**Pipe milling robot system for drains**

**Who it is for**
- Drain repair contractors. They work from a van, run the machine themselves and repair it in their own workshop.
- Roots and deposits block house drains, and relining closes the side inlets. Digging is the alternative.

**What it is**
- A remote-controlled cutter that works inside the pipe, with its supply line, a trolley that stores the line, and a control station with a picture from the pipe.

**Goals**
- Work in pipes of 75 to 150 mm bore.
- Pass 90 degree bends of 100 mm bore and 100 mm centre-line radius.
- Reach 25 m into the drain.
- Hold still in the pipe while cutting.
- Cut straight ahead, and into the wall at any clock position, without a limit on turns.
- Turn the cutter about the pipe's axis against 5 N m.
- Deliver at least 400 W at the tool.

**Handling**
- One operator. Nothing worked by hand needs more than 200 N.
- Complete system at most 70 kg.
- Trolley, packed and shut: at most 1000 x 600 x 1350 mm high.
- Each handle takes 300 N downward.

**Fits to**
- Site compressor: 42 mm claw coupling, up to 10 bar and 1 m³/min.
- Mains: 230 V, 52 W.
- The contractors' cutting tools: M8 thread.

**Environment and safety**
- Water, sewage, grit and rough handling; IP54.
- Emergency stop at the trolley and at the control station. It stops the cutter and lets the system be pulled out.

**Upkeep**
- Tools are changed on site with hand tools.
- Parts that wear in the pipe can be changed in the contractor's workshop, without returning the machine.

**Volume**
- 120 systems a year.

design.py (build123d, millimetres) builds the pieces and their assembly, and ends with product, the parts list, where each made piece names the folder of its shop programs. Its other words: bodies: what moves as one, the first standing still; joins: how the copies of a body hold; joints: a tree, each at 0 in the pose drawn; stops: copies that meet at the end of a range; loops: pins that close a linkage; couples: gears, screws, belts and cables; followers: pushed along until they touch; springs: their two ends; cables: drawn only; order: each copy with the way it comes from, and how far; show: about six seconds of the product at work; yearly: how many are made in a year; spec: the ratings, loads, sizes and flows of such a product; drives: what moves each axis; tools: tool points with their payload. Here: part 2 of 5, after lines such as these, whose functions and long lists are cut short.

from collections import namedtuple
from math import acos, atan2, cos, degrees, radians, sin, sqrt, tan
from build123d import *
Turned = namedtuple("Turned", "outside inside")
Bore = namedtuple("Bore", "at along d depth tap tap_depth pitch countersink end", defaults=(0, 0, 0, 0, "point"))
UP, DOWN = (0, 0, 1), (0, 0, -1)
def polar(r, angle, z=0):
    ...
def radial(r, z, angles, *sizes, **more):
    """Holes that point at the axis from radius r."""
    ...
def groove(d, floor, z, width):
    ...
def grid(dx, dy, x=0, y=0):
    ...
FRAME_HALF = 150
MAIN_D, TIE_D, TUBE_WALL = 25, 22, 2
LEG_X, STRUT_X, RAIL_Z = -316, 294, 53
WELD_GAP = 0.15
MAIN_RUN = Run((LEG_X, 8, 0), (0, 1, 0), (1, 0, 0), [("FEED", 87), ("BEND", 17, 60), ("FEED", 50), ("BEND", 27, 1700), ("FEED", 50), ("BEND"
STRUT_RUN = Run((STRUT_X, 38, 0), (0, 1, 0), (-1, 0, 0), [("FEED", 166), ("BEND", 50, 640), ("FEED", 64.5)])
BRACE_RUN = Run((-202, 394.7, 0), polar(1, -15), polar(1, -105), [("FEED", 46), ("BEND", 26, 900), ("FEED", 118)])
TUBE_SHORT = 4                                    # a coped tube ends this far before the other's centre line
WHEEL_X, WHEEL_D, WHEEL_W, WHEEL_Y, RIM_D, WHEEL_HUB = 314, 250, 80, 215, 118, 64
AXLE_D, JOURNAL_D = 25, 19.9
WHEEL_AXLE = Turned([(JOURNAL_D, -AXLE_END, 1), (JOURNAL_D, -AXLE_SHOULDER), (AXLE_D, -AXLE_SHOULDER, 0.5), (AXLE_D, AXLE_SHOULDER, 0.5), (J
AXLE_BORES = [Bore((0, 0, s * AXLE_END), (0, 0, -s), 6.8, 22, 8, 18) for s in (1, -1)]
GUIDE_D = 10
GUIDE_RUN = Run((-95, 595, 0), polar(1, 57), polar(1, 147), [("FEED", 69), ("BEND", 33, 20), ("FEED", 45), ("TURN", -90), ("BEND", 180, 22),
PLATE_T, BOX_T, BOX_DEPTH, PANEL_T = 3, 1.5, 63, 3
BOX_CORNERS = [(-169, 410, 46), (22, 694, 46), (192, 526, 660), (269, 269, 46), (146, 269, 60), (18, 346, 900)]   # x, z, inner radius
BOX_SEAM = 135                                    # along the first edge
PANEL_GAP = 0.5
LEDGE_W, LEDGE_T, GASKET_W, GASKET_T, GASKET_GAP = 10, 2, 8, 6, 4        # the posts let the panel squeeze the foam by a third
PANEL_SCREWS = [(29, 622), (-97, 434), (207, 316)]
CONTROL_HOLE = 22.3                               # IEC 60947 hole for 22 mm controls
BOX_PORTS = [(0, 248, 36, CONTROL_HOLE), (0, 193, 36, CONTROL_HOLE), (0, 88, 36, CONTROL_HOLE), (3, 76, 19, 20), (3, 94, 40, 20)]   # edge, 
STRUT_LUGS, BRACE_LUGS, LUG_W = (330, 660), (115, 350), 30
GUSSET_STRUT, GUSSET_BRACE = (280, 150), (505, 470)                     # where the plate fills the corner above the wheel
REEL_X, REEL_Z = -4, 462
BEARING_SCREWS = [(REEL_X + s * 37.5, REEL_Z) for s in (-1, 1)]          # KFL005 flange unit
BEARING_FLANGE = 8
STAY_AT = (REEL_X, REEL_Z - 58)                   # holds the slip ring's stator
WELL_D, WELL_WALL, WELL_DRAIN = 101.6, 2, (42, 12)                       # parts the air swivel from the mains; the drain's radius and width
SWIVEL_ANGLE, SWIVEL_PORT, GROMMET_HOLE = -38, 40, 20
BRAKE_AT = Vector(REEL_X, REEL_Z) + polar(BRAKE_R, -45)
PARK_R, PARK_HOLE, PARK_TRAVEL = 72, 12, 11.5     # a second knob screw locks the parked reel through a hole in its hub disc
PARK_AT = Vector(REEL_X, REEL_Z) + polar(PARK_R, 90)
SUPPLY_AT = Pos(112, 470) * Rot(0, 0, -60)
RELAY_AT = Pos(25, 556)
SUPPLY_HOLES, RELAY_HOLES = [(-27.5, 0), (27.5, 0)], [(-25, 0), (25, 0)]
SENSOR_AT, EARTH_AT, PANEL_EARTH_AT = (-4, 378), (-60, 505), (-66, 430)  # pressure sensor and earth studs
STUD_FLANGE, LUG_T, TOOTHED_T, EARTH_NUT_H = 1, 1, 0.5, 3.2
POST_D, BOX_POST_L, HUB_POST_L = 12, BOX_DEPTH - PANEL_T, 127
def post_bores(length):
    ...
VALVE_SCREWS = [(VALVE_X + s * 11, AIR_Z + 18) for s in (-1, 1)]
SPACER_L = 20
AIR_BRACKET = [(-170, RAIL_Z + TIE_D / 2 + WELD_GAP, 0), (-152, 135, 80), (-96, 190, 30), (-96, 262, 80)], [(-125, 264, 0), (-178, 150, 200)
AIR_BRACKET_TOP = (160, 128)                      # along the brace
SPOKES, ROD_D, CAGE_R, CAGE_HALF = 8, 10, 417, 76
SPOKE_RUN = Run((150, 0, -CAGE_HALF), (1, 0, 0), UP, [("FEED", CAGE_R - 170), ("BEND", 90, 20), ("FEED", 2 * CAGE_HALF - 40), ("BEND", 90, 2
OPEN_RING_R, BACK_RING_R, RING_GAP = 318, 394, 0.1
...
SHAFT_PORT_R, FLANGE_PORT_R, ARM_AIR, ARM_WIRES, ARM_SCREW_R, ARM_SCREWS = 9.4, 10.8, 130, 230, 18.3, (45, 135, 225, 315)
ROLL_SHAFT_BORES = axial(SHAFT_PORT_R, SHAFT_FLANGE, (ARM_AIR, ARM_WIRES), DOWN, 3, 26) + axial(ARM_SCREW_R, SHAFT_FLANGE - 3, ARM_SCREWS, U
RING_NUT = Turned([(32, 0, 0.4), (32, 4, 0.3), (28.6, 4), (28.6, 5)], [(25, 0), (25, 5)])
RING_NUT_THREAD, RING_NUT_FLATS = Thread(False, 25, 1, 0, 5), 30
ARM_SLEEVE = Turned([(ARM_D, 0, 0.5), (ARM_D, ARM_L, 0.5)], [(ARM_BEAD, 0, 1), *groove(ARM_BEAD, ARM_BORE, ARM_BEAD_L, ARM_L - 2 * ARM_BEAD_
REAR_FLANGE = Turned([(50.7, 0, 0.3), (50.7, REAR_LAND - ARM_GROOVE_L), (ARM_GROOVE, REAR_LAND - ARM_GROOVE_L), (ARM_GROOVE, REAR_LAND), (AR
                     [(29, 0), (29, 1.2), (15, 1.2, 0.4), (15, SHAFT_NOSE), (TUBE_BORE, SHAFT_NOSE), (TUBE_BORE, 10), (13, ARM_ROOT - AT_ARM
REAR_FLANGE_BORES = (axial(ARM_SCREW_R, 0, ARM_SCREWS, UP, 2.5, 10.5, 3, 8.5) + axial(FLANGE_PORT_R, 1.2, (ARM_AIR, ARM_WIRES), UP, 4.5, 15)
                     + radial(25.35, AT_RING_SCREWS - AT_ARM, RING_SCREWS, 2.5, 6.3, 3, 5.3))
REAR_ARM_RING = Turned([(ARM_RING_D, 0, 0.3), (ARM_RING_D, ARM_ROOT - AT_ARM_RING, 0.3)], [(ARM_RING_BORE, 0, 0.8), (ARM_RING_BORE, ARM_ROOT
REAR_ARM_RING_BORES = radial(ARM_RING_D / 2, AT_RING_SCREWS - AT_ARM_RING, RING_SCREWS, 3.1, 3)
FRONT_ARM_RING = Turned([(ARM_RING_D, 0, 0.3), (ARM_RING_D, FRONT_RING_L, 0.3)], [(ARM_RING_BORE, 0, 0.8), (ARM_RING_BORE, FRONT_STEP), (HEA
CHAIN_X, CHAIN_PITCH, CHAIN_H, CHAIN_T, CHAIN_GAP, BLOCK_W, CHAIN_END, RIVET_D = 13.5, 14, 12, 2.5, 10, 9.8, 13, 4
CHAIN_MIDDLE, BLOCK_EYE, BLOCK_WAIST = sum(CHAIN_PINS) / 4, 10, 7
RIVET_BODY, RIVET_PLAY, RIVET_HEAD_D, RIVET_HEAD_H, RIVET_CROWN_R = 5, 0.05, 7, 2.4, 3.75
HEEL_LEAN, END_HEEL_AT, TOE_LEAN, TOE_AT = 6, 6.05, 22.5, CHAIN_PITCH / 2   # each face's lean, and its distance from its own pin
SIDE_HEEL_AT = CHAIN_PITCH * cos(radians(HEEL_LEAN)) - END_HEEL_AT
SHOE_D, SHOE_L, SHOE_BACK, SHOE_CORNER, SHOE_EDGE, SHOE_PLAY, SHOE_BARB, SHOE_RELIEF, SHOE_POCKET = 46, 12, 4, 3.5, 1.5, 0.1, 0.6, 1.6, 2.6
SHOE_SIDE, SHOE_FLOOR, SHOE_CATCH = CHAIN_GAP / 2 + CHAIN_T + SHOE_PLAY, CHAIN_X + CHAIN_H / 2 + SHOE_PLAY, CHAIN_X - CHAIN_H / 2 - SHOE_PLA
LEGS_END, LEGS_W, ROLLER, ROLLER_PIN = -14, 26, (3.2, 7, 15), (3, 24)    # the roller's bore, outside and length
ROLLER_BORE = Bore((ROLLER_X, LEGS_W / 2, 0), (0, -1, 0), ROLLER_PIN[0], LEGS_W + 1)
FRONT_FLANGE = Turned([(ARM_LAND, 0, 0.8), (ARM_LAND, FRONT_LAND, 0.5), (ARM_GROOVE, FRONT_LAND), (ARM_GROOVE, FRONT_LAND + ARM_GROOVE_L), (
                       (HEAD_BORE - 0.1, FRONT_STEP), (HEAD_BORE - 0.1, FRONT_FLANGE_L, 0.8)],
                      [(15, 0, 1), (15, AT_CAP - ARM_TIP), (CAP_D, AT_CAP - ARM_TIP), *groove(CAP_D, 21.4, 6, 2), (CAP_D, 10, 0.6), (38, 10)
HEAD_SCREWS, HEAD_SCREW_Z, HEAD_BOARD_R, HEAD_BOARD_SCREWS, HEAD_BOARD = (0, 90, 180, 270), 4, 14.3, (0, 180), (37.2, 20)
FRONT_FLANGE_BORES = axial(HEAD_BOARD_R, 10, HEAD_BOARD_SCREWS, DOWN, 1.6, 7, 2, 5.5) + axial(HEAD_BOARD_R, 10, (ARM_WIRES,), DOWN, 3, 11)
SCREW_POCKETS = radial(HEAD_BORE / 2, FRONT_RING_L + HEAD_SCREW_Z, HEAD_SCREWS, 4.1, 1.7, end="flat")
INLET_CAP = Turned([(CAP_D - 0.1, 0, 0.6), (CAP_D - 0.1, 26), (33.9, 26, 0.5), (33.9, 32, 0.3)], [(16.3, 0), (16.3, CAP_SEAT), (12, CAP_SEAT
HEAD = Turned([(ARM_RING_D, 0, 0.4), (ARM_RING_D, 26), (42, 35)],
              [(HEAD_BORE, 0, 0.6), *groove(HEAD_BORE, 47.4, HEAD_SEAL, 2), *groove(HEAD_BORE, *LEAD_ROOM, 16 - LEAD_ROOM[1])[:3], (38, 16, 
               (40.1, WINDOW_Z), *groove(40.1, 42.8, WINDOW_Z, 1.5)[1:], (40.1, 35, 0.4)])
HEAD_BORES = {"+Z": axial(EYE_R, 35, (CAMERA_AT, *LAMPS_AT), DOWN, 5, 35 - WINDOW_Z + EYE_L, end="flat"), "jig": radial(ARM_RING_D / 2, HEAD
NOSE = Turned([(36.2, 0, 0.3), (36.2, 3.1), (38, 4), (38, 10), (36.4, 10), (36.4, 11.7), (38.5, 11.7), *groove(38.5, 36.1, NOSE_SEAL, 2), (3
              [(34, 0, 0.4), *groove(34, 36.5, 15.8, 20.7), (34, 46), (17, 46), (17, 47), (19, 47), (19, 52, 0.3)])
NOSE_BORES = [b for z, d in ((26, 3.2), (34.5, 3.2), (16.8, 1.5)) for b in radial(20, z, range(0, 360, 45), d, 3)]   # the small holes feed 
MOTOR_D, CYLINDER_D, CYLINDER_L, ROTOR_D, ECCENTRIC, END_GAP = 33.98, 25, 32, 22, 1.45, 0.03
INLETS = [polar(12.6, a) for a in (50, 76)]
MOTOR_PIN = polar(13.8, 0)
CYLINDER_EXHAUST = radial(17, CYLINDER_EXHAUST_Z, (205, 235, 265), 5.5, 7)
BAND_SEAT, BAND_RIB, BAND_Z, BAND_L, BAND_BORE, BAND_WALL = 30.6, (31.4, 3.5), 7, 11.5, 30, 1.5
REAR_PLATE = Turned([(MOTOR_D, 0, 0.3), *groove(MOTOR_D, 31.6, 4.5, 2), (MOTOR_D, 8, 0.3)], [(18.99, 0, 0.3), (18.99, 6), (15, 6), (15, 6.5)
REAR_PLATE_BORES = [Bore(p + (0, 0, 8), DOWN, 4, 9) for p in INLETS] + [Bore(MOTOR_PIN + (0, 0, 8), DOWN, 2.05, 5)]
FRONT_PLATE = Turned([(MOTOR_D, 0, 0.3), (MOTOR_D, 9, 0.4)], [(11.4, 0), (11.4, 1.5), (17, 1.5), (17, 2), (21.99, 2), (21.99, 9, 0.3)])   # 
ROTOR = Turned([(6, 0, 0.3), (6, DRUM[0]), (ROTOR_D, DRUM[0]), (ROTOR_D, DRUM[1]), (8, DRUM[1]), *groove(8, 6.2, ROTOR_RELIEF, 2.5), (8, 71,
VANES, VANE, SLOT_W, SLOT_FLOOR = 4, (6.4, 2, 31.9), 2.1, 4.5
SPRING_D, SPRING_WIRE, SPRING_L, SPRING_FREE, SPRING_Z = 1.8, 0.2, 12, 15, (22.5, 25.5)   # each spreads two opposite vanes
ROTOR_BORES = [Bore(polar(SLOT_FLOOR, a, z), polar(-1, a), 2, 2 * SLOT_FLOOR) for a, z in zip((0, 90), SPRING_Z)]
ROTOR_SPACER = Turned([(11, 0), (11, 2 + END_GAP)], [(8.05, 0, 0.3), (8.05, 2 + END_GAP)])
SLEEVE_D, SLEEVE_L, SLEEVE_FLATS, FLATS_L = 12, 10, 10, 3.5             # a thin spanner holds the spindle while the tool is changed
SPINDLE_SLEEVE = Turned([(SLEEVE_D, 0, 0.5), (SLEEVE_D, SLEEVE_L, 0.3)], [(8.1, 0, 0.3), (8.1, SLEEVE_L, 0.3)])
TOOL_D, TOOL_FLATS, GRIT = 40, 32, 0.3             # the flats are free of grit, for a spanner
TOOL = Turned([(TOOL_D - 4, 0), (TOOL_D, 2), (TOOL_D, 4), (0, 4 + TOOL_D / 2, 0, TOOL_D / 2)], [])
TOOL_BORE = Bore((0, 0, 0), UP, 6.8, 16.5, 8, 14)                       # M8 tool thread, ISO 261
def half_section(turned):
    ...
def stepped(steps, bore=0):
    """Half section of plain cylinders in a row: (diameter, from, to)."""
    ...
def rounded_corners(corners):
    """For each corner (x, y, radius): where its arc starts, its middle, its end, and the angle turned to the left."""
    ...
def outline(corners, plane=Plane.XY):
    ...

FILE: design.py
def grown(corners, by):
    """A clockwise outline, moved outward."""
    out = []
    for (x, y, r), (start, _, end, turn) in zip(corners, rounded_corners(corners)):
        away = (Vector(x, y) * 2 - start - end).normalized() * (by / cos(radians(turn / 2)) * (1 if turn < 0 else -1))
        out.append((x + away.X, y + away.Y, r + (by if turn < 0 else -by)))
    return out


def centre_line(run):
    here, heading, toward, edges = Vector(run.start), Vector(run.heading), Vector(run.toward), []
    for word, size, *radius in run.steps:
        if word == "FEED":
            edges.append(Edge.make_line(here, here + heading * size))
        elif word == "TURN":
            toward = toward.rotate(Axis((0, 0, 0), heading), size)
        else:
            pivot, centre = Axis((0, 0, 0), heading.cross(toward)), here + toward * radius[0]
            edges.append(Edge.make_three_point_arc(*(centre - toward.rotate(pivot, size * f) * radius[0] for f in (0, 0.5, 1))))
            heading, toward = heading.rotate(pivot, size), toward.rotate(pivot, size)
        here = edges[-1] @ 1
    return Wire(edges)


def stock_section(run, d, wall=0):
    with BuildSketch(Plane(run.start, x_dir=run.toward, z_dir=run.heading)) as sketch:
        Circle(d / 2)
        if wall:
            Circle(d / 2 - wall, mode=Mode.SUBTRACT)
    return sketch.sketch


def along(run, distance):
    """A frame on a tube's centre line: x runs along it, y to its left."""
    line = centre_line(run)
    return Plane(line @ (distance / line.length), x_dir=line % (distance / line.length), z_dir=UP)


def beside(run, distance, left):
    return along(run, distance).from_local_coords((0, left, 0))


def coping(run, branch_end, branch_way):
    """The hole-saw cut that fits a tube's end round the 25 mm tube of that run."""
    line = centre_line(run)
    on = line.closest_points(Vertex(*branch_end))[0]
    way = line % line.param_at_point(on)
    return Bore(on + Vector(branch_way) * WELD_GAP - way * 40, way, MAIN_D, 80)


def drill(bores):
    """Cuts holes into the part that is being built."""
    tools = []
    for b in bores:
        tip = 0 if b.end == "flat" else b.d / 2 / tan(radians(59))
        mouth = [(b.d, 0)]
        if b.countersink:
            mouth = [(b.countersink, -1), (b.countersink, 0), (b.d, (b.countersink - b.d) / 2)]
        elif b.tap:
            mouth = [(b.tap, 0), (b.tap, b.tap_depth), (b.d, b.tap_depth)]
        section = Wire.make_polygon([(d / 2, 0, z) for d, z in ((0, mouth[0][1]), *mouth, (b.d, b.depth), (0, b.depth + tip))])
        tools.append(Plane(Vector(b.at), z_dir=Vector(b.along)) * Solid.revolve(Face(section), 360, Axis.Z))
    add(tools, mode=Mode.SUBTRACT)


def pierce(points, d):
    """Round holes in the sketch that is being drawn."""
    with Locations([tuple(p)[:2] for p in points]):
        Circle(d / 2, mode=Mode.SUBTRACT)


def gear_outline(teeth, shift):
    """Involute teeth of 20 degrees, one of them on +x."""
    pitch, pressure = GEAR_MODULE * teeth / 2, radians(20)
    base, tip, root = pitch * cos(pressure), pitch + GEAR_MODULE * (1 + shift), pitch - GEAR_MODULE * (1.25 - shift)
    thick = GEAR_MODULE * (radians(90) + 2 * shift * tan(pressure)) - BACKLASH
    half = lambda r: degrees(thick / 2 / pitch + tan(pressure) - pressure - tan(a := acos(min(base / r, 1))) + a)
    low = max(base, root)
    radii = [low + (tip - low) * f for f in (0, 0.2, 0.55, 1)]
    with BuildLine(mode=Mode.PRIVATE) as tooth:
        for flank in (-1, 1):
            Spline([polar(r, flank * half(r)) for r in radii])
            if root < low:
                Line(polar(root, flank * half(low)), polar(low, flank * half(low)))
        RadiusArc(polar(tip, -half(tip)), polar(tip, half(tip)), -tip)
        RadiusArc(polar(root, half(low)), polar(root, 360 / teeth - half(low)), -root)
    with BuildSketch() as sketch:
        make_face([edge.rotate(Axis.Z, 360 * k / teeth) for k in range(teeth) for edge in tooth.edges()])
    return sketch.sketch


# ---- Frame
STRUT_BORES = [coping(MAIN_RUN, centre_line(STRUT_RUN) @ 1, -(centre_line(STRUT_RUN) % 1)), Bore((WHEEL_X - WELD_GAP, WHEEL_D / 2, 20), DOWN, AXLE_D, 40)]
BRACE_BORES = [coping(MAIN_RUN, BRACE_RUN.start, BRACE_RUN.heading), coping(STRUT_RUN, centre_line(BRACE_RUN) @ 1, -(centre_line(BRACE_RUN) % 1))]
RAIL_SPAN, CROSS_SPAN = STRUT_X - LEG_X, 2 * FRAME_HALF


def make_main_tube():
    with BuildPart() as part:
        sweep(stock_section(MAIN_RUN, MAIN_D, TUBE_WALL), centre_line(MAIN_RUN))
    return part.part


def make_strut():
    with BuildPart() as part:
        sweep(stock_section(STRUT_RUN, MAIN_D, TUBE_WALL), centre_line(STRUT_RUN))
        drill(STRUT_BORES)
    return part.part


def make_brace():
    with BuildPart() as part:
        sweep(stock_section(BRACE_RUN, TIE_D, TUBE_WALL), centre_line(BRACE_RUN))
        drill(BRACE_BORES)
    return part.part


def end_copes(span):
    return [Bore((s * (span / 2 - WELD_GAP), 0, TIE_D), DOWN, MAIN_D, 2 * TIE_D) for s in (-1, 1)]


def coped_tube(span):
    """A straight tube along x between two upright 25 mm tubes."""
    with BuildPart() as part:
        with BuildSketch(Plane.YZ):
            Circle(TIE_D / 2)
            Circle(TIE_D / 2 - TUBE_WALL, mode=Mode.SUBTRACT)
        extrude(amount=span / 2 - TUBE_SHORT, both=True)
        drill(end_copes(span))
    return part.part


def make_rail():
    return coped_tube(RAIL_SPAN)


def make_cross_tube():
    return coped_tube(CROSS_SPAN)


def make_wheel_axle():
    with BuildPart() as part:
        revolve(half_section(WHEEL_AXLE), Axis.Z)
        drill(AXLE_BORES)
    return part.part


def make_hose_guide():
    with BuildPart() as part:
        sweep(stock_section(GUIDE_RUN, GUIDE_D), centre_line(GUIDE_RUN))
    return part.part


def bearing_plate():
    """The box's outline with four lugs and a gusset that reach the strut and the brace, and the holes of the reel bearing."""
    off_strut, off_brace = MAIN_D / 2 + 2 * WELD_GAP, TIE_D / 2 + WELD_GAP
    gusset = [tuple(p)[:2] for p in (*(beside(STRUT_RUN, s, off_strut) for s in GUSSET_STRUT), *(beside(BRACE_RUN, s, off_brace) for s in GUSSET_BRACE))]
    with BuildSketch() as sketch:
        add(outline(grown(BOX_CORNERS, BOX_T + 2)))
        Polygon(PANEL_SCREWS[2], *gusset[::-1], align=None)
        for run, distances, gap in ((STRUT_RUN, STRUT_LUGS, off_strut), (BRACE_RUN, BRACE_LUGS, off_brace)):
            with Locations([along(run, s).location * Pos(0, gap + 20) for s in distances]):
                RectangleRounded(LUG_W, 40, 2)
        pierce([(REEL_X, REEL_Z)], 30)
        pierce(BEARING_SCREWS, 9)
        pierce([BRAKE_AT], 16)
    return sketch.sketch


def make_far_plate():
    with BuildPart() as part:
        with BuildSketch():
            add(bearing_plate())
            pierce([PARK_AT], 16)
        extrude(amount=PLATE_T / 2, dir=UP, both=True)
    return part.part


def make_box_plate():
    with BuildPart() as part:
        with BuildSketch():
            add(bearing_plate())
            pierce([*PANEL_SCREWS, STAY_AT], 6.6)
            pierce([SENSOR_AT], 10.4)
            pierce([(place * Pos(p)).position for place, holes in ((SUPPLY_AT, SUPPLY_HOLES), (RELAY_AT, RELAY_HOLES)) for p in holes], 3.4)
            with BuildLine(mode=Mode.PRIVATE) as drain:
                CenterArc((REEL_X, REEL_Z), WELL_DRAIN[0], 225, 90)
            SlotArc(drain.wire(), WELL_DRAIN[1], mode=Mode.SUBTRACT)
        extrude(amount=PLATE_T / 2, dir=UP, both=True)
    return part.part


WELL_L = BOX_POST_L - GASKET_GAP
WELL_PORT = radial(WELL_D / 2, REEL_AXLE_HALF - FRAME_HALF - PLATE_T / 2 + SWIVEL_PORT, (0,), GROMMET_HOLE, 6)[0]


def make_swivel_well():
    """Foam seals it to the side panel. Air and water from a worn swivel leave by the plate's drain, and don't reach the mains."""
    with BuildPart() as part:
        revolve(stepped([(WELL_D, 0, WELL_L)], WELL_D - 2 * WELL_WALL), Axis.Z)
        drill([WELL_PORT])
    return part.part


def on_box_wall(edge, distance, height):
    """A place on the wall's outer face: z points out, x along the wall."""
    a, b = (Vector(*BOX_CORNERS[(edge + k) % len(BOX_CORNERS)][:2]) for k in (0, 1))
    way = (b - a).normalized()
    out = Vector(-way.Y, way.X)
    return Plane(a + way * distance + out * BOX_T + (0, 0, height), x_dir=way, z_dir=out).location


def make_box_wall():
    with BuildPart() as part:
        extrude(outline(grown(BOX_CORNERS, BOX_T)), BOX_DEPTH, dir=UP)
        extrude(outline(BOX_CORNERS), BOX_DEPTH, dir=UP, mode=Mode.SUBTRACT)
        for *place, d in BOX_PORTS:
            with Locations(on_box_wall(*place)):
                Cylinder(d / 2, 4 * BOX_T, mode=Mode.SUBTRACT)
        with Locations(on_box_wall(0, BOX_SEAM, BOX_DEPTH / 2)):
            Box(WELD_GAP, BOX_DEPTH, 4 * BOX_T, mode=Mode.SUBTRACT)
    return part.part


def box_band(inset, width, thickness):
    """A flat band that follows the wall on its inside."""
    with BuildPart() as part:
        extrude(outline(grown(BOX_CORNERS, -inset)), thickness, dir=UP)
        extrude(outline(grown(BOX_CORNERS, -inset - width)), thickness, dir=UP, mode=Mode.SUBTRACT)
    return part.part


def make_box_ledge():
    return box_band(WELD_GAP, LEDGE_W, LEDGE_T)


def make_side_panel():
    with BuildPart() as part:
        with BuildSketch():
            add(outline(grown(BOX_CORNERS, -PANEL_GAP)))
            pierce(PANEL_SCREWS, 6.6)
        extrude(amount=PANEL_T, dir=UP)
    return part.part


def post_shape(length):
    return Turned([(POST_D, 0, 0.5), (POST_D, length, 0.5)], [])


def make_box_post():
    with BuildPart() as part:
        revolve(half_section(post_shape(BOX_POST_L)), Axis.Z)
        drill(post_bores(BOX_POST_L))
    return part.part


def make_hub_post():
    with BuildPart() as part:
        revolve(half_section(post_shape(HUB_POST_L)), Axis.Z)
        drill(post_bores(HUB_POST_L))
    return part.part


def make_air_bracket():
    top = [(*tuple(beside(BRACE_RUN, s, -TIE_D / 2 - WELD_GAP))[:2], 0) for s in AIR_BRACKET_TOP]
    with BuildPart() as part:
        with BuildSketch():
            add(outline(AIR_BRACKET[0] + top + AIR_BRACKET[1]))
            pierce(VALVE_SCREWS, 5.5)
        extrude(amount=PLATE_T / 2, both=True)
    return part.part


VALVE_SPACER = Turned([(10, 0, 0.3), (10, SPACER_L, 0.3)], [(5.5, 0), (5.5, SPACER_L)])


def make_valve_spacer():
    with BuildPart() as part:
        revolve(half_section(VALVE_SPACER), Axis.Z)
    return part.part


# ---- Case mount
def bracket_leg():
    """The leg's corners below the bend: x, and height under the top face."""
    foot = [beside(MAIN_RUN, s, MAIN_D / 2 + 2 * WELD_GAP) for s in BRACKET_FOOT]
    knee = -BRACKET_R - BRACKET_T - 4
    return [(BRACKET_X[0], knee), *((p.X, p.Y - BRACKET_TOP) for p in foot), (BRACKET_X[1], knee)]


def make_case_bracket():
    with BuildPart() as part:
        with BuildSketch(Plane.YZ.offset(BRACKET_X[0])):
            with Locations((0, -200)):
                RectangleRounded(CROSS_SPAN + BRACKET_T, 400, BRACKET_R + BRACKET_T)
                RectangleRounded(CROSS_SPAN - BRACKET_T, 400 - 2 * BRACKET_T, BRACKET_R, mode=Mode.SUBTRACT)
        extrude(amount=100)
        with BuildSketch(Plane.XZ):
            Polygon((BRACKET_X[0], 1), *bracket_leg(), (BRACKET_X[1], 1), align=None)
        extrude(amount=CROSS_SPAN, both=True, mode=Mode.INTERSECT)
        with Locations([Vector(b.at) + (MOUNT_X, 0, 0) for b in SOCKET_SCREWS]):
            Hole(5.5 / 2)
    return part.part


def make_case_bail():
    with BuildPart() as part:
        sweep(stock_section(BAIL_RUN, BAIL_D), centre_line(BAIL_RUN))
    return part.part


def make_swivel_socket():
    with BuildPart() as part:
        revolve(half_section(SOCKET), Axis.Z)
        drill(SOCKET_SCREWS + SOCKET_LOCK)
    return part.part


def make_swivel_pivot():
    with BuildPart() as part:
        revolve(half_section(PIVOT), Axis.Z)
        drill(PIVOT_SCREWS + PIVOT_LOCK)
    return part.part


def make_case_tray():
    with BuildPart() as part:
        with BuildSketch():
            with Locations((-12, 0)):
                RectangleRounded(*TRAY, 15)
            pierce([b.at for b in PIVOT_SCREWS] + TRAY_SCREWS, 5.5)
        extrude(amount=TRAY_T)
    return part.part


def in_case(inset):
    """Length, width and corner radius at that distance from the case's inner wall."""
    inset += CASE_WALL
    return CASE_L - 2 * inset, CASE_W - 2 * inset, CASE_R - inset


def make_control_panel():
    with BuildPart() as part:
        with BuildSketch():
            RectangleRounded(*in_case(DESK_GAP))
            pierce(DESK_SCREWS, 4.5)
            pierce([*JOYSTICKS, *BUTTONS, DIMMER, DESK_STOP], CONTROL_HOLE)
            pierce(CONTROL_HOLES, 4.2)
            pierce([DESK_GROMMET], 10)
        extrude(amount=DESK_T)
    return part.part


def make_monitor_bezel():
    with BuildPart() as part:
        with BuildSketch():
            RectangleRounded(*in_case(DESK_GAP))
            RectangleRounded(*WINDOW, 3, mode=Mode.SUBTRACT)
            pierce(DESK_SCREWS, 4.5)
            pierce(MONITOR_SCREWS, 3.4)
            pierce([(DESK_GROMMET[0] + 16, DESK_GROMMET[1])], 10)
        extrude(amount=DESK_T)
    return part.part


def make_control_board():
    with BuildPart() as part:
        with BuildSketch():
            RectangleRounded(*CONTROL_BOARD, 3)
            pierce(CONTROL_HOLES, 3.2)
        extrude(amount=BOARD_T)
    return part.part


# ---- Reel
def make_spoke():
    with BuildPart() as part:
        sweep(stock_section(SPOKE_RUN, ROD_D), centre_line(SPOKE_RUN))
    return part.part


def rolled_ring(radius):
    with BuildPart() as part:
        with BuildSketch(Plane.XZ):
            with Locations((radius, 0)):
                Circle(ROD_D / 2)
        revolve(axis=Axis.Z, revolution_arc=360 - RING_GAP)
    return part.part


def make_open_ring():
    return rolled_ring(OPEN_RING_R)


def make_back_ring():
    return rolled_ring(BACK_RING_R)


def make_hub_disc():
    with BuildPart() as part:
        with BuildSketch():
            Circle(HUB_D / 2)
            pierce([(0, 0)], 35)
            pierce(HUB_POSTS + [(x, y + MANIFOLD_Y) for x, y in MANIFOLD_SCREWS], 6.6)
            pierce([(x, y + DRIVER_Y) for x, y in DRIVER_FEET], 5.5)
            pierce([polar(PARK_R, a) for a in range(0, 360, 60)], PARK_HOLE)
        extrude(amount=HUB_T)
    return part.part


def make_hub_cover():
    with BuildPart() as part:
        with BuildSketch():
            Circle(HUB_D / 2)
            with Locations((0, COVER_CHORD + 50)):
                Rectangle(HUB_D, 100, mode=Mode.SUBTRACT)
            pierce([(0, 0)], 56)
            pierce(HUB_POSTS, 6.6)
        extrude(amount=COVER_T)
    return part.part


def make_hub_boss():
    with BuildPart() as part:
        revolve(half_section(HUB_BOSS), Axis.Z)
        drill(HUB_BOSS_BORES)
    return part.part


def make_reel_axle():
    with BuildPart() as part:
        revolve(half_section(REEL_AXLE), Axis.Z)
        drill(REEL_AXLE_PORT)
    return part.part


def make_brake_boss():
    with BuildPart() as part:
        revolve(half_section(BRAKE_BOSS), Axis.Z)
    return part.part


def make_brake_pad():
    with BuildPart() as part:
        revolve(half_section(BRAKE_PAD), Axis.Z)
        drill([BRAKE_PAD_BORE])
    return part.part


def make_manifold():
    with BuildPart() as part:
        with BuildSketch():
            Rectangle(*MANIFOLD[:2])
        extrude(amount=MANIFOLD[2])
        for bores in MANIFOLD_BORES.values():
            drill(bores)
    return part.part


def make_hose_tail():
    with BuildPart() as part:
        revolve(half_section(HOSE_TAIL), Axis.Z)
        drill(HOSE_TAIL_BORES)
    return part.part


def make_swage_sleeve():
    """As swaged."""
    with BuildPart() as part:
        revolve(half_section(SWAGE_SLEEVE), Axis.Z)
    return part.part


def make_rod_end():
    with BuildPart() as part:
        revolve(half_section(ROD_END), Axis.Z)
        drill(ROD_END_BORES)
    return part.part


def make_driver_board():
    with BuildPart() as part:
        with BuildSketch():
            RectangleRounded(*DRIVER_BOARD, 3)
            pierce(DRIVER_HOLES, 3.2)
        extrude(amount=BOARD_T)
    return part.part


# ---- Module: coupling
def make_hose_ferrule():
    """As swaged over the push hose and the leader."""
    with BuildPart() as part:
        revolve(half_section(FERRULE), Axis.Z)
    return part.part


def make_leader_stem():
    """One stem for the push hose and the leader: it carries the pull from braid to braid."""
    with BuildPart() as part:
        revolve(half_section(LEADER_STEM), Axis.Z)
        drill(LEADER_STEM_BORES)
    return part.part


def make_coupling_cone():
    with BuildPart() as part:
        revolve(half_section(CONE), Axis.Z)
        drill(CONE_SCREWS)
    return part.part


def make_coupling_insert():
    """The ring on its nose seals the whole face, with the contacts, from the pipe."""
    with BuildPart() as part:
        revolve(half_section(INSERT), Axis.Z)
        for bores in INSERT_BORES.values():
            drill(bores)
    return part.part


def make_bayonet_ring():
    with BuildPart() as part:
        revolve(half_section(BAYONET), Axis.Z)
        drill([*BAYONET_PINS, BAYONET_SCREW])
    return part.part


# ---- Module: clamp
def make_rear_spigot():
    with BuildPart() as part:
        revolve(half_section(REAR_SPIGOT), Axis.Z)
        for angle in BAYONET_SLOTS:
            extrude(outline(BAYONET_TRACK, Plane.YZ.offset(BAYONET_FLOOR)).rotate(Axis.Z, angle), 5, dir=polar(1, angle), mode=Mode.SUBTRACT)
        drill(REAR_SPIGOT_BORES + ball_bores(FIRST_BALL, 0) + ball_bores(FIRST_BALL, 180))
    return part.part

def make_core_link():
    with BuildPart() as part:
        revolve(half_section(CORE_LINK), Axis.Z)
        drill(cup_bores(0, 180) + ball_bores(LINK_BALL, 90) + ball_bores(LINK_BALL, 270))
    return part.part


def make_bladder_cords():
    """Lengthwise nylon cords, turned round a cord ring in each bead. They are laid in waves, a fifth longer than the bladder, and come taut just beyond a 150 mm bore."""
    # Their waves aren't drawn
    bore, outside, width = BEAD_CORE
    with BuildPart() as part:
        with BuildSketch():
            with PolarLocations(CORD_CIRCLE / 2, CORDS):
                RegularPolygon(CORD_D / 2, 4)
        extrude(amount=BLADDER_L)
        for z in (0, BLADDER_L - width):
            revolve(stepped([(outside, z, z + width)], bore), Axis.Z)
    return part.part


def make_bladder():
    """Nitrile, 45 Shore A, moulded over its cords. At 2 to 3 bar it swells against the pipe, and the cords bridge a side inlet or a broken wall."""
    with BuildPart() as part:
        revolve(half_section(BLADDER), Axis.Z)
        add(make_bladder_cords(), mode=Mode.SUBTRACT)
    return part.part


def make_bladder_ring():
    """Finely knurled, for the hand that pushes it on."""
    with BuildPart() as part:
        revolve(half_section(BLADDER_RING), Axis.Z)
        drill(SPANNER_HOLES)
    return part.part


def make_rear_bladder_ring():
    with BuildPart() as part:
        revolve(half_section(REAR_BLADDER_RING), Axis.Z)
        drill(SPANNER_HOLES)
    return part.part


def make_front_spigot():
    """Last cup of the core, yoke round the gearmotor, gland of the motor air, and the case of the roll gears."""
    with BuildPart() as part:
        revolve(half_section(FRONT_SPIGOT), Axis.Z)
        with BuildSketch(Plane.YZ.offset(MOTOR_SLOT_FLOOR)):
            RectangleRounded(MOTOR_SLOT, 2 * MOTOR_SEAT, 2.2)
        extrude(amount=MODULE_D / 2, mode=Mode.SUBTRACT)
        with BuildSketch(Plane.YZ.offset(-WINDOW_FLOOR)):
            with Locations((0, sum(WINDOW_SPAN) / 2)):
                RectangleRounded(WINDOW_W, WINDOW_SPAN[1] - WINDOW_SPAN[0], 7)
        extrude(amount=-MODULE_D / 2, mode=Mode.SUBTRACT)
        for bores in FRONT_SPIGOT_BORES.values():
            drill(bores)
    return part.part


# ---- Module: roll joint
def make_roll_housing():
    """It is pushed straight on, with the slip ring's fork already on its pin and the lead plugged in."""
    with BuildPart() as part:
        revolve(half_section(ROLL_HOUSING), Axis.Z)
        drill(ROLL_HOUSING_BORES)
    return part.part


def wheel_hexagon(play=0):
    with BuildSketch() as sketch:
        RegularPolygon((WHEEL_FLATS + play) / 2, 6, major_radius=False)
        fillet(sketch.vertices(), 0.8)
    return sketch.sketch


def make_roll_shaft():
    """Motor air runs through its bore; arm air and the head's wires through two drillings beside it."""
    with BuildPart() as part:
        revolve(half_section(ROLL_SHAFT), Axis.Z)
        with BuildSketch():
            Circle(ROLL_SHAFT_D)
            add(wheel_hexagon(), mode=Mode.SUBTRACT)
        extrude(amount=WHEEL_SEAT + GEAR_W, mode=Mode.SUBTRACT)
        drill(ROLL_SHAFT_BORES)
    return part.part


def make_stop_ring():
    """It backs the air tube's O-ring, and catches the tube's collar."""
    with BuildPart() as part:
        revolve(half_section(STOP_RING), Axis.Z)
    return part.part


def make_ring_nut():
    with BuildPart() as part:
        revolve(half_section(RING_NUT), Axis.Z)
        Box(RING_NUT_FLATS, 40, 20, mode=Mode.INTERSECT)
    return part.part


def gear_tip(teeth, shift):
    return GEAR_MODULE * (teeth + 2 + 2 * shift)


# The teeth are chamfered where they meet first
WHEEL_TIP, PINION_TIP = gear_tip(WHEEL_TEETH, -GEAR_SHIFT), gear_tip(PINION_TEETH, GEAR_SHIFT)
WHEEL_BLANK = Turned([(WHEEL_TIP, 0, TOOTH_LEAD), (WHEEL_TIP, GEAR_W)], [])
PINION_BLANK = Turned([(PINION_JOURNAL, PINION_TAIL, 0.3), (PINION_JOURNAL, 0), (PINION_TIP, 0), (PINION_TIP, GEAR_W, TOOTH_LEAD), (5.5, GEAR_W), (PINION_NOSE, GEAR_W + 1.2), (PINION_NOSE, PINION_END, 0.3)], [])


def cut_teeth(teeth, shift):
    """Cuts the gaps into the blank that is being built."""
    with BuildSketch() as gaps:
        Circle(gear_tip(teeth, shift) / 2 + 1)
        add(gear_outline(teeth, shift), mode=Mode.SUBTRACT)
    extrude(gaps.sketch, GEAR_W, dir=UP, mode=Mode.SUBTRACT)


def make_roll_wheel():
    with BuildPart() as part:
        revolve(half_section(WHEEL_BLANK), Axis.Z)
        cut_teeth(WHEEL_TEETH, -GEAR_SHIFT)
        extrude(wheel_hexagon(WHEEL_PLAY), GEAR_W, dir=UP, mode=Mode.SUBTRACT)
    return part.part


def motor_shaft_section(play=0):
    with BuildSketch() as sketch:
        Circle((MOTOR_SHAFT_D + play) / 2)
        with Locations((MOTOR_FLAT + play / 2 + 1, 0)):
            Rectangle(2, MOTOR_SHAFT_D, mode=Mode.SUBTRACT)
    return sketch.sketch


def make_roll_pinion():
    """It floats on the motor's flat. An O-ring on its journal keeps the arm's air out of the gearmotor and the bladder."""
    with BuildPart() as part:
        revolve(half_section(PINION_BLANK), Axis.Z)
        cut_teeth(PINION_TEETH, GEAR_SHIFT)
        extrude(Pos(0, 0, PINION_TAIL) * motor_shaft_section(PINION_PLAY), PINION_FLOOR - PINION_TAIL, dir=UP, mode=Mode.SUBTRACT)
        drill([Bore((0, 0, PINION_FLOOR), UP, *PINION_CHIP_ROOM, end="flat")])
    return part.part


# ---- Module: bending arm
def make_rear_flange():
    with BuildPart() as part:
        revolve(half_section(REAR_FLANGE), Axis.Z)
        drill(REAR_FLANGE_BORES)
    return part.part


def make_front_flange():
    with BuildPart() as part:
        revolve(half_section(FRONT_FLANGE), Axis.Z)
        drill(FRONT_FLANGE_BORES + SCREW_POCKETS)
    return part.part


def chain_bores(pins, thickness, d):
    return [Bore((x, 0, thickness / 2), DOWN, d, thickness + 1, end="reamed") for x in pins]


def corner_of(first, second):
    """Where two edges meet; each is the angle of its normal and its distance from the origin."""
    (a, p), (b, q) = ((polar(1, angle), distance) for angle, distance in (first, second))
    return (p * b.Y - q * a.Y) / a.cross(b).Z, (q * a.X - p * b.X) / a.cross(b).Z


PLATE_BACK, PLATE_BELLY, PLATE_TOE = (270, CHAIN_H / 2), (90, CHAIN_H / 2), (180 - TOE_LEAN, TOE_AT)


def end_plate_blank():
    heel, root = (180 + HEEL_LEAN, END_HEEL_AT), (0, CHAIN_END)
    return outline([(*corner_of(*edges), 0) for edges in ((root, PLATE_BELLY), (PLATE_BELLY, PLATE_TOE), (PLATE_TOE, heel), (heel, PLATE_BACK), (PLATE_BACK, root))])


def side_plate_blank():
    heel = (180 - HEEL_LEAN, SIDE_HEEL_AT)
    end = [(*corner_of(*edges), 0) for edges in ((PLATE_BELLY, PLATE_TOE), (PLATE_TOE, heel), (heel, PLATE_BACK))]
    return outline(end + [(CHAIN_PITCH - x, y, r) for x, y, r in end[::-1]])


def link_blank():
    with BuildSketch() as sketch:
        with Locations((0, 0), (CHAIN_PITCH, 0)):
            Circle(BLOCK_EYE / 2)
        Rectangle(CHAIN_PITCH, BLOCK_WAIST, align=(Align.MIN, Align.CENTER))
        fillet(sketch.vertices().filter_by(lambda v: abs(abs(v.Y) - BLOCK_WAIST / 2) < 0.01), BLOCK_EYE / 2)
    return sketch.sketch


def make_chain_end_plate():
    with BuildPart() as part:
        extrude(end_plate_blank(), CHAIN_T / 2, both=True)
        drill(chain_bores([0], CHAIN_T, RIVET_D))
    return part.part


def make_chain_side_plate():
    with BuildPart() as part:
        extrude(side_plate_blank(), CHAIN_T / 2, both=True)
        drill(chain_bores([0, CHAIN_PITCH], CHAIN_T, RIVET_D))
    return part.part


def make_chain_block():
    with BuildPart() as part:
        extrude(link_blank(), BLOCK_W / 2, both=True)
        drill(chain_bores([0, CHAIN_PITCH], BLOCK_W, RIVET_BODY))
    return part.part


def rivet_shank(neck):
    """The body between its shoulders, and a neck through each plate."""
    half, body = CHAIN_GAP / 2, RIVET_BODY - RIVET_PLAY
    return [(neck, -half - CHAIN_T), (neck, -half), (body, -half), (body, half), (neck, half), (neck, half + CHAIN_T)]


def make_rivet():
    """Bright-drawn bar; both heads are formed on an orbital riveter."""
    face = CHAIN_GAP / 2 + CHAIN_T
    contour = [(0, -face - RIVET_HEAD_H), (RIVET_HEAD_D, -face, 0, RIVET_CROWN_R), *rivet_shank(RIVET_D), (RIVET_HEAD_D, face), (0, face + RIVET_HEAD_H, 0, RIVET_CROWN_R)]
    with BuildPart() as part:
        revolve(half_section(Turned(contour, [])), Axis.Z)
    return part.part


def shoe_blank(legs):
    with BuildSketch() as sketch:
        Circle(SHOE_D / 2)
        split(bisect_by=Plane.YZ.offset(SHOE_BACK))
        if legs:
            with Locations((LEGS_END, 0)):
                Rectangle(SHOE_BACK - LEGS_END, LEGS_W, align=(Align.MIN, Align.CENTER))
        fillet(sketch.vertices().filter_by(lambda v: v.X < CHAIN_X), SHOE_CORNER)
    return sketch.sketch


def shoe_slot(back):
    """It takes the chain's belly, and a barb on each side closes behind the plates. Its corners are relieved for the cutter."""
    barb = SHOE_SIDE - SHOE_BARB
    half = [(SHOE_FLOOR, SHOE_SIDE), (SHOE_CATCH, SHOE_SIDE), (SHOE_CATCH, barb), (SHOE_CATCH - SHOE_BARB, barb), (SHOE_BACK, SHOE_SIDE), (back - 4, SHOE_SIDE)]
    with BuildSketch() as sketch:
        Polygon(*half, *[(x, -y) for x, y in half[::-1]], align=None)
        with Locations(grid(SHOE_FLOOR - SHOE_CATCH - 2 * SHOE_RELIEF, 2 * SHOE_SIDE, CHAIN_X)):
            Circle(SHOE_RELIEF)
    return sketch.sketch


def shoe_pocket(back):
    """Room in each face for the rivets' heads, or for the end plates' welds."""
    with BuildSketch() as sketch:
        with Locations((SHOE_FLOOR - SHOE_RELIEF, 0)):
            RectangleRounded(SHOE_FLOOR - back + 4, 2 * (SHOE_SIDE + SHOE_POCKET), SHOE_POCKET, align=(Align.MAX, Align.CENTER))
    return sketch.sketch


def shoe(legs):
    """Adds a shoe to the part that is being built."""
    back = LEGS_END if legs else SHOE_BACK
    blank = extrude(shoe_blank(legs), SHOE_L / 2, both=True)
    fillet(blank.edges().filter_by(Axis.Z, reverse=True), SHOE_EDGE)
    extrude(shoe_slot(back), SHOE_L, both=True, mode=Mode.SUBTRACT)
    for s in (1, -1):
        extrude(Pos(0, 0, s * SHOE_L / 2) * shoe_pocket(back), SHOE_POCKET, dir=(0, 0, -s), mode=Mode.SUBTRACT)


def make_end_shoe():
    with BuildPart() as part:
        shoe(legs=False)
    return part.part


def make_guide_shoe():
    with BuildPart() as part:
        shoe(legs=True)
        drill([ROLLER_BORE])
    return part.part


def make_arm_sleeve():
    """Nitrile, 45 Shore A with beads of 80, moulded over a winding of aramid cord that ends short of the beads: under pressure it grows only in length, and curls toward the chain."""
    # The winding is drawn as one with the wall
    with BuildPart() as part:
        revolve(half_section(ARM_SLEEVE), Axis.Z)
    return part.part


def make_rear_arm_ring():
    with BuildPart() as part:
        revolve(half_section(REAR_ARM_RING), Axis.Z)
        drill(REAR_ARM_RING_BORES)
    return part.part


def make_front_arm_ring():
    """Its lip is shut in between the flange and the head."""
    with BuildPart() as part:
        revolve(half_section(FRONT_ARM_RING), Axis.Z)
    return part.part


# ---- Module: head and vane motor
def make_inlet_cap():
    """It goes in through the head's bore, once the head is plugged in and screwed on."""
    with BuildPart() as part:
        revolve(half_section(INLET_CAP), Axis.Z)
    return part.part


def make_head_board():
    with BuildPart() as part:
        with BuildSketch():
            Circle(HEAD_BOARD[0] / 2)
            pierce([(0, 0)], HEAD_BOARD[1])
            pierce([polar(HEAD_BOARD_R, a) for a in HEAD_BOARD_SCREWS], 2.2)
            pierce([polar(HEAD_BOARD_R, ARM_WIRES)], 3)
        extrude(amount=BOARD_T)
    return part.part


def make_head():
    with BuildPart() as part:
        revolve(half_section(HEAD), Axis.Z)
        drill(HEAD_BORES["+Z"] + HEAD_BORES["jig"])
    return part.part


def make_nose():
    """Clamps the motor's stack, and lets its exhaust out."""
    with BuildPart() as part:
        revolve(half_section(NOSE), Axis.Z)
        drill(NOSE_BORES)
    return part.part


CYLINDER = Turned([(MOTOR_D, 0, 0.3), *groove(MOTOR_D, BAND_RIB[0], BAND_Z, BAND_RIB[1])[:3], *groove(MOTOR_D, BAND_SEAT, BAND_Z + BAND_RIB[1], 20)[1:], (MOTOR_D, CYLINDER_L, 0.3)], [])
CYLINDER_BORES = [Bore(p, UP, 4, 7) for p in INLETS] + [Bore(MOTOR_PIN, UP, 2.05, 5)]


def make_motor_cylinder():
    with BuildPart() as part:
        revolve(half_section(CYLINDER), Axis.Z)
        with Locations((-ECCENTRIC, 0)):
            Hole(CYLINDER_D / 2)
        drill(CYLINDER_BORES + CYLINDER_EXHAUST)
    return part.part


def make_exhaust_band():
    """A check valve: the exhaust lifts it off the cylinder's ports, and it shuts them against water and grit when the motor stands."""
    with BuildPart() as part:
        revolve(stepped([(BAND_BORE + 2 * BAND_WALL, 0, BAND_L)], BAND_BORE), Axis.Z)
    return part.part


def make_rear_plate():
    with BuildPart() as part:
        revolve(half_section(REAR_PLATE), Axis.Z)
        drill(REAR_PLATE_BORES)
    return part.part


def make_front_plate():
    with BuildPart() as part:
        revolve(half_section(FRONT_PLATE), Axis.Z)
    return part.part


def make_rotor():
    with BuildPart() as part:
        revolve(half_section(ROTOR), Axis.Z)
        with BuildSketch(Plane.XY.offset(8)):
            with PolarLocations(SLOT_FLOOR, VANES):
                Rectangle(ROTOR_D / 2, SLOT_W, align=(Align.MIN, Align.CENTER))
        extrude(amount=CYLINDER_L, mode=Mode.SUBTRACT)
        drill(ROTOR_BORES)
    return part.part


def make_vane_spring():
    with BuildPart() as part:
        revolve(stepped([(SPRING_D, 0, SPRING_L)], SPRING_D - 2 * SPRING_WIRE), Axis.Z)
    return part.part


def make_vane():
    """Graphite-filled laminate, which runs on air without oil."""
    with BuildPart() as part:
        Box(*VANE, align=(Align.MAX, Align.CENTER, Align.CENTER))
    return part.part


def make_rotor_spacer():
    with BuildPart() as part:
        revolve(half_section(ROTOR_SPACER), Axis.Z)
    return part.part


def make_spindle_sleeve():
    with BuildPart() as part:
        revolve(half_section(SPINDLE_SLEEVE), Axis.Z)
        with BuildSketch(Plane.XY.offset(SLEEVE_L)):
            with GridLocations(SLEEVE_FLATS + 2, 0, 2, 1):
                Rectangle(2, SLEEVE_D)
        extrude(amount=-FLATS_L, mode=Mode.SUBTRACT)
    return part.part


def make_tool_body():
    with BuildPart() as part:
        revolve(half_section(TOOL), Axis.Z)
        drill([TOOL_BORE])
        Box(TOOL_FLATS, 2 * TOOL_D, 2 * TOOL_D, mode=Mode.INTERSECT)
    return part.part


# ---- Standard parts
KEY_SIZE = {2: 1.5, 3: 2.5, 4: 3, 5: 4, 6: 5, 8: 6}
CAP_HEAD, BUTTON_HEAD = {2: 3.8, 3: 5.5, 4: 7, 5: 8.5, 6: 10, 8: 13}, {3: 5.7, 4: 7.6, 5: 9.5, 6: 10.5, 8: 14}


def make_screw(standard, d, length):
    head, top = {"ISO4762": ([(d, 0), (CAP_HEAD[d], 0), (CAP_HEAD[d], d, d / 10)], d),
                 "ISO7380": ([(d, 0), (b := BUTTON_HEAD.get(d, 2 * d), 0), (b, 0.08 * d), (0.9 * b, 0.22 * d), (0.68 * b, 0.42 * d), (0.42 * b, 0.55 * d)], 0.55 * d),
                 "ISO10642": ([(d, -0.62 * d), (2.24 * d, 0)], 0), "ISO4026": ([(d, 0)], 0)}[standard]
    key = {"ISO4762": KEY_SIZE[d], "ISO4026": d / 2}.get(standard, 0.62 * d)
    with BuildPart() as part:
        revolve(half_section(Turned([(d, -length, min(0.12 * d, 0.6)), *head], [])), Axis.Z)
        with BuildSketch(Plane.XY.offset(top)):
            RegularPolygon(key / 2, 6, major_radius=False)
        extrude(amount=-0.45 * d, mode=Mode.SUBTRACT)
    return part.part


def make_ring(bore, outside, length):
    with BuildPart() as part:
        revolve(stepped([(outside, 0, length)], bore), Axis.Z)
    return part.part


def make_dowel(d, length):
    with BuildPart() as part:
        revolve(half_section(Turned([(d, 0, d / 10), (d, length, d / 10)], [])), Axis.Z)
    return part.part


def make_weld_stud(length):
    with BuildPart() as part:
        revolve(stepped([(5.5, 0, STUD_FLANGE), (4, STUD_FLANGE, length)]), Axis.Z)
    return part.part


def make_o_ring(bore, cord):
    with BuildPart() as part:
        Torus((bore + cord) / 2, cord / 2)
    return part.part


def make_inner_ring(bore, outside, width):
    with BuildPart() as part:
        revolve(half_section(Turned([(d := bore + 0.32 * (outside - bore), 0), (d, width)], [(bore, 0, 0.3), (bore, width, 0.3)])), Axis.Z)
    return part.part


def make_outer_ring(bore, outside, width):
    """With its balls and shields."""
    inner, land = bore + 0.32 * (outside - bore) + 0.1, outside - 0.3 * (outside - bore)
    with BuildPart() as part:
        revolve(half_section(Turned([(outside, 0, 0.3), (outside, width, 0.3)], [(land, 0), (land, 0.3), (inner, 0.3), (inner, width - 0.3), (land, width - 0.3), (land, width)])), Axis.Z)
    return part.part


def make_shaft_seal(bore, outside, width):
    with BuildPart() as part:
        revolve(half_section(Turned([(outside, 0, 0.3), (outside, width)], [(bore + 2, 0), (bore + 2, 1), (bore - 0.3, 2), (bore + 1.5, 3.5), (bore + 0.4, width)])), Axis.Z)
    return part.part


def make_circlip():
    with BuildPart() as part:
        revolve(stepped([(15, 0, 1)], 11.5), Axis.Z)
        with Locations((-7.3, 0, 0.5)):
            Box(3, 7, 1)
            Box(6, 1.6, 4, mode=Mode.SUBTRACT)
    return part.part


def make_bearing_clip():
    with BuildPart() as part:
        revolve(stepped([(39, 0, 1)], 34), Axis.Z)
        with Locations((18, 0)):
            Box(6, 1, 4, mode=Mode.SUBTRACT)
    return part.part


def hexagon(flats, z, height, plane=Plane.XY):
    with BuildSketch(plane.offset(z)) as sketch:
        RegularPolygon(flats / 2, 6, major_radius=False)
    extrude(sketch.sketch, height, dir=plane.z_dir)


def make_nut(d, flats, height):
    with BuildPart() as part:
        hexagon(flats, 0, height)
        Hole(d / 2)
    return part.part


def make_lock_nut(d):
    """ISO 10511, with a nylon ring."""
    flats, height, top = {4: (7, 3.2, 5), 5: (8, 4.7, 6.2), 8: (13, 6.8, 9.2)}[d]
    with BuildPart() as part:
        hexagon(flats, 0, height)
        revolve(half_section(Turned([(0.94 * flats, height), (0.8 * flats, top)], [])), Axis.Z)
        Hole(d / 2)
    return part.part


def make_fitting(thread, thread_l, flats, barb, barb_l, bore):
    """A screw-in hose fitting or gland; the thread points to -z."""
    with BuildPart() as part:
        hexagon(flats, 0, 0.35 * flats)
        revolve(stepped([(thread, -thread_l, 0), (barb, 0, 0.35 * flats + barb_l)]), Axis.Z)
        if bore:
            Hole(bore / 2)
    return part.part


def make_hub_fitting():
    """The M12 thread points to -z."""
    with BuildPart() as part:
        hexagon(UNION_HEXAGON[0], 0, UNION_HEXAGON[1])
        revolve(stepped([(12, -8, 0), (UNION_THREAD[0], 0, UNION_THREAD[1]), (UNION_TAIL[0], UNION_THREAD[1], UNION_TAIL[1])]), Axis.Z)
        Hole(8.5 / 2)
    return part.part


def make_union_nut():
    """Its cone pinches the hose on the tail."""
    flats, start, end = UNION_NUT
    with BuildPart() as part:
        hexagon(flats, start, end - start)
        revolve(half_section(Turned([(UNION_THREAD[0], start), (UNION_THREAD[0], UNION_THREAD[1] + 2), (HUB_HOSE_D, UNION_THREAD[1] + 5), (HUB_HOSE_D, end)], [])), Axis.Z, mode=Mode.SUBTRACT)
    return part.part


def make_push_in(thread, pitch, thread_l, body, length, tube, key):
    """The thread points to -z, and a ring under the body seals it."""
    with BuildPart() as part:
        revolve(stepped([(thread, -thread_l, 0), (body, 0, length - 2), (body - 1.5, length - 2, length)]), Axis.Z)
        drill([Bore((0, 0, length), DOWN, tube + 0.1, length - 2, end="flat")])
        with BuildSketch():
            RegularPolygon(key / 2, 6, major_radius=False)
        extrude(amount=thread_l, both=True, mode=Mode.SUBTRACT)
    return part.part


def make_gland(bore):
    """M12 x 1.5, closed on its cable."""
    with BuildPart() as part:
        hexagon(15, 0, 3.5)
        revolve(half_section(Turned([(12, -8), (12, 5.5), (16.7, 5.5), (16.7, 16), (12, 22)], [])), Axis.Z)
        Hole(bore / 2)
    return part.part


def make_grommet(hole, wall, bore):
    with BuildPart() as part:
        revolve(stepped([(hole + 4, -wall - 1.5, -wall), (hole, -wall, 0), (hole + 4, 0, 1.5)], bore), Axis.Z)
    return part.part


# ---- Bought units of the trolley
SLEEVE_BORE = MAIN_D - 0.7                        # feet and grips are stretched over the tube


def make_foot():
    with BuildPart() as part:
        revolve(half_section(Turned([(40, 0, 2), (46, 8), (44, 15), (32, 23), (30, 26)], [(0, 0), (0, 8), (SLEEVE_BORE, 8), (SLEEVE_BORE, 26)])), Axis.Z)
    return part.part


def make_grip():
    """Sack-truck grip with a knuckle guard; x runs out of the tube's end."""
    with BuildPart() as part:
        extrude(outline([(6, 0, 0), (6, -80, 26), (-122, -80, 48), (-148, -12, 0)]), 12, dir=UP, both=True)
        extrude(outline([(-2, 0, 0), (-2, -72, 19), (-116, -72, 41), (-141, -6, 0)]), 13, dir=UP, both=True, mode=Mode.SUBTRACT)
        extrude(outline([(-62, 0, 0), (-72, -27, 14), (-128, -24, 8), (-136, 0, 0)]), 9, dir=UP, both=True)
        with BuildSketch():
            Polygon((-150, 0), (7, 0), (7, 17), (4, 20), (-3, 20), (-9, 16.5), (-75, 17.5), (-138, 16.5), (-144, 20), (-150, 20), align=None)
        revolve(axis=Axis.X)
        with BuildSketch(Plane.YZ):
            Circle(SLEEVE_BORE / 2)
        extrude(amount=-160, mode=Mode.SUBTRACT)
    return part.part


def make_tyre():
    r, w, seat = WHEEL_D / 2, WHEEL_W / 2, RIM_D / 2 - 4
    half = [(seat, 25), (seat + 5, 25), (seat + 14, 35), (90, w), (104, w - 1.5), (115, w - 7), (121.5, 25), (123.5, 17), (120, 17), (120.5, 13), (124.3, 13), (r, 2), (121, 2)]
    air = [(seat + 2, 21), (seat + 7, 22), (seat + 16, 31), (90, w - 4), (102, w - 5), (110, 28), (116, 18), (117, 2)]
    with BuildPart() as part:
        with BuildSketch(Plane.XZ):
            for contour, mode in ((half, Mode.ADD), (air, Mode.SUBTRACT)):
                Polygon(*contour, *[(x, -z) for x, z in contour[::-1]], align=None, mode=mode)
        revolve(axis=Axis.Z)
        notch = extrude(outline([(106, 42, 0), (106, 37, 0), (113, 30, 0), (119, 21, 0), (120.5, 9, 0), (130, 9, 0), (130, 42, 0)], Plane.XZ), 2.2, both=True, mode=Mode.PRIVATE)
        add([Rot(0, 0, k * 9) * side * notch for k in range(40) for side in (Rot(), Rot(180, 0, 0))], mode=Mode.SUBTRACT)
    return part.part


def make_rim():
    seat = RIM_D - 8
    with BuildPart() as part:
        revolve(stepped([(RIM_D + 2, -30, -25), (seat, -25, 25), (RIM_D + 2, 25, 30)], seat - 8), Axis.Z)
        Cylinder(seat / 2 - 2, 3)
        Cylinder(16, WHEEL_HUB)
        with PolarLocations(33, 10, 12):
            Box(40, 4.5, 54)
        Hole(10.05)
    return part.part


def make_flange_housing():
    with BuildPart() as part:
        extrude(outline([(-58.3, 0, 10), (0, 32, 28), (58.3, 0, 10), (0, -32, 28)]), BEARING_FLANGE, dir=UP)
        revolve(stepped([(54, 0, 17)]), Axis.Z)
        Hole(32.2 / 2)
        with Locations([(x - REEL_X, 0) for x, _ in BEARING_SCREWS]):
            Hole(5)
    return part.part


INSERT_SCREW, REEL_RING_SCREW = radial(16, 19, (90,), 4, 5, end="flat")[0], radial(25, 3, (90,), 4, 14, end="flat")[0]


def make_bearing_insert():
    with BuildPart() as part:
        revolve(stepped([(32, 0, 22)], 25.02), Axis.Z)
        drill([INSERT_SCREW])
    return part.part


def make_reel_ring_rotor():
    with BuildPart() as part:
        revolve(stepped([(50, 0, 5.8), (46, 5.8, 51.2), (50, 51.2, 52.5)], 25.05), Axis.Z)
        drill([REEL_RING_SCREW])
    return part.part


def make_swivel_rotor():
    with BuildPart() as part:
        revolve(stepped([(16, -11, 0), (24, 0, 8), (18, 8, 24), (23, 24, 30)], 10), Axis.Z)
    return part.part


def make_swivel_body():
    """With the union nut that clamps its hose."""
    with BuildPart() as part:
        revolve(stepped([(34, 8.2, 54)]), Axis.Z)
        port = Plane((0, 0, SWIVEL_PORT), x_dir=(0, 1, 0), z_dir=(1, 0, 0))
        with BuildSketch(port):
            Circle(9)
        extrude(amount=24)
        hexagon(22, 24, 14, port)
        drill([Bore((38, 0, SWIVEL_PORT), (-1, 0, 0), d, depth, end="flat") for d, depth in ((16.4, 14), (10, 36))])
        revolve(stepped([(18.1, 8, 23.8), (23.1, 23.8, 30.2), (12, 30.2, 48)]), Axis.Z, mode=Mode.SUBTRACT)
    return part.part

def make_well_grommet():
    """It follows the well's curve."""
    with BuildPart() as part:
        revolve(stepped([(WELL_D + 3, 0, WELL_L)], WELL_D - 2 * WELL_WALL - 3), Axis.Z)
        with Locations(seat(WELL_PORT)):
            Cylinder(GROMMET_HOLE / 2 + 2, 14, mode=Mode.INTERSECT)
            Cylinder(8, 14, mode=Mode.SUBTRACT)
        add(make_swivel_well(), mode=Mode.SUBTRACT)
    return part.part


def make_slip_stator(bore, outside, length, stay_r, stay_d, stay_z, thick):
    """With the fork, on +x, that a fixed pin keeps from turning."""
    with BuildPart() as part:
        revolve(stepped([(outside, 0, length)], bore), Axis.Z)
        with BuildSketch(Plane.XY.offset(stay_z)):
            with Locations((outside / 2 - 2, 0)):
                Rectangle(stay_r, stay_d + 10, align=(Align.MIN, Align.CENTER))
            Circle(stay_r + 0.7 * stay_d, mode=Mode.INTERSECT)
            with Locations((stay_r + stay_d / 2, 0)):
                SlotOverall(2 * stay_d + 0.2, stay_d + 0.1, mode=Mode.SUBTRACT)
        extrude(amount=thick)
    return part.part


def make_roll_slip_rotor():
    with BuildPart() as part:
        revolve(stepped([(22, 0, 21)], 15.04), Axis.Z)
        with Locations([Rot(0, 0, a) * Pos(9.5, 0, 21) for a in (ARM_AIR, ARM_WIRES)]):
            Box(6, 4, 4, mode=Mode.SUBTRACT)
    return part.part


def driver_box_tub(height):
    """Open toward +z, with a column in each corner."""
    length, width, _ = DRIVER_BOX
    with BuildSketch() as outside:
        RectangleRounded(length, width, 6)
    extrude(outside.sketch, height)
    with BuildSketch(Plane.XY.offset(DRIVER_WALL)) as inside:
        RectangleRounded(length - 2 * DRIVER_WALL, width - 2 * DRIVER_WALL, 3)
        with Locations(DRIVER_LID_SCREWS):
            RectangleRounded(12, 12, 3, mode=Mode.SUBTRACT)
    extrude(inside.sketch, height, mode=Mode.SUBTRACT)


def make_driver_box():
    """Its threads are blind brass inserts, and the lid's screws lie outside the seal."""
    with BuildPart() as part:
        driver_box_tub(DRIVER_BOX[2])
        with BuildSketch():
            with Locations(DRIVER_HOLES):
                Circle(3.5)
        extrude(amount=DRIVER_BOSS)
        with BuildSketch():
            with Locations(DRIVER_FEET):
                Circle(6)
        extrude(amount=13)
        drill([Bore((*p, DRIVER_BOSS), DOWN, 3, 6, end="flat") for p in DRIVER_HOLES] + [Bore((*p, 0), UP, 5, 10, end="flat") for p in DRIVER_FEET]
              + [Bore((*p, DRIVER_BOX[2]), DOWN, 4, 10, end="flat") for p in DRIVER_LID_SCREWS] + [Bore((x, DRIVER_BOX[1] / 2, GLAND_Z), (0, -1, 0), 12.2, 4, end="flat") for x in DRIVER_GLANDS.values()])
    return part.part


def make_driver_lid():
    """Its foamed-in gasket isn't drawn."""
    with BuildPart() as part:
        driver_box_tub(DRIVER_LID)
        with Locations(DRIVER_LID_SCREWS):
            Hole(2.2)
    return part.part


def make_brake_screw():
    with BuildPart() as part:
        with BuildSketch():
            Circle(25)
            with PolarLocations(29, 7):
                Circle(8, mode=Mode.SUBTRACT)
        extrude(amount=14)
        revolve(stepped([(10, -102, -14), (20, -14, 0)]), Axis.Z)
    return part.part


def make_box_unit(size, holes):
    """A closed unit with tapped M3 holes in its base."""
    with BuildPart() as part:
        with BuildSketch():
            RectangleRounded(*size[:2], 2)
        extrude(amount=size[2])
        drill([Bore((*p, 0), UP, 3, 7, end="flat") for p in holes])
    return part.part


def make_control(head):
    """A panel device on an M22 x 1 bush; its head stands on z = 0."""
    with BuildPart() as part:
        revolve(half_section(Turned([(19, -28), (19, -10), (22, -10), (22, 0), *head], [])), Axis.Z)
    return part.part


def make_box_gasket():
    return box_band(1, GASKET_W, GASKET_T)


def make_desk_gasket():
    """A U-section over the panel's edge."""
    with BuildPart() as part:
        with BuildSketch():
            RectangleRounded(*in_case(DESK_GAP - DESK_FOAM))
            RectangleRounded(*in_case(DESK_GAP + 3), mode=Mode.SUBTRACT)
        extrude(amount=DESK_T / 2 + 1.5, both=True)
        with BuildSketch():
            RectangleRounded(*in_case(DESK_GAP))
        extrude(amount=DESK_T / 2, both=True, mode=Mode.SUBTRACT)
    return part.part


def make_stop_button():
    with BuildPart() as part:
        revolve(half_section(Turned([(19, -28), (19, -10), (22, -10), (22, 0), (22, 10), (18, 10), (18, 16), (30, 17), (30, 22), (20, 26)], [(0, -28), (0, 26)])), Axis.Z)
    return part.part
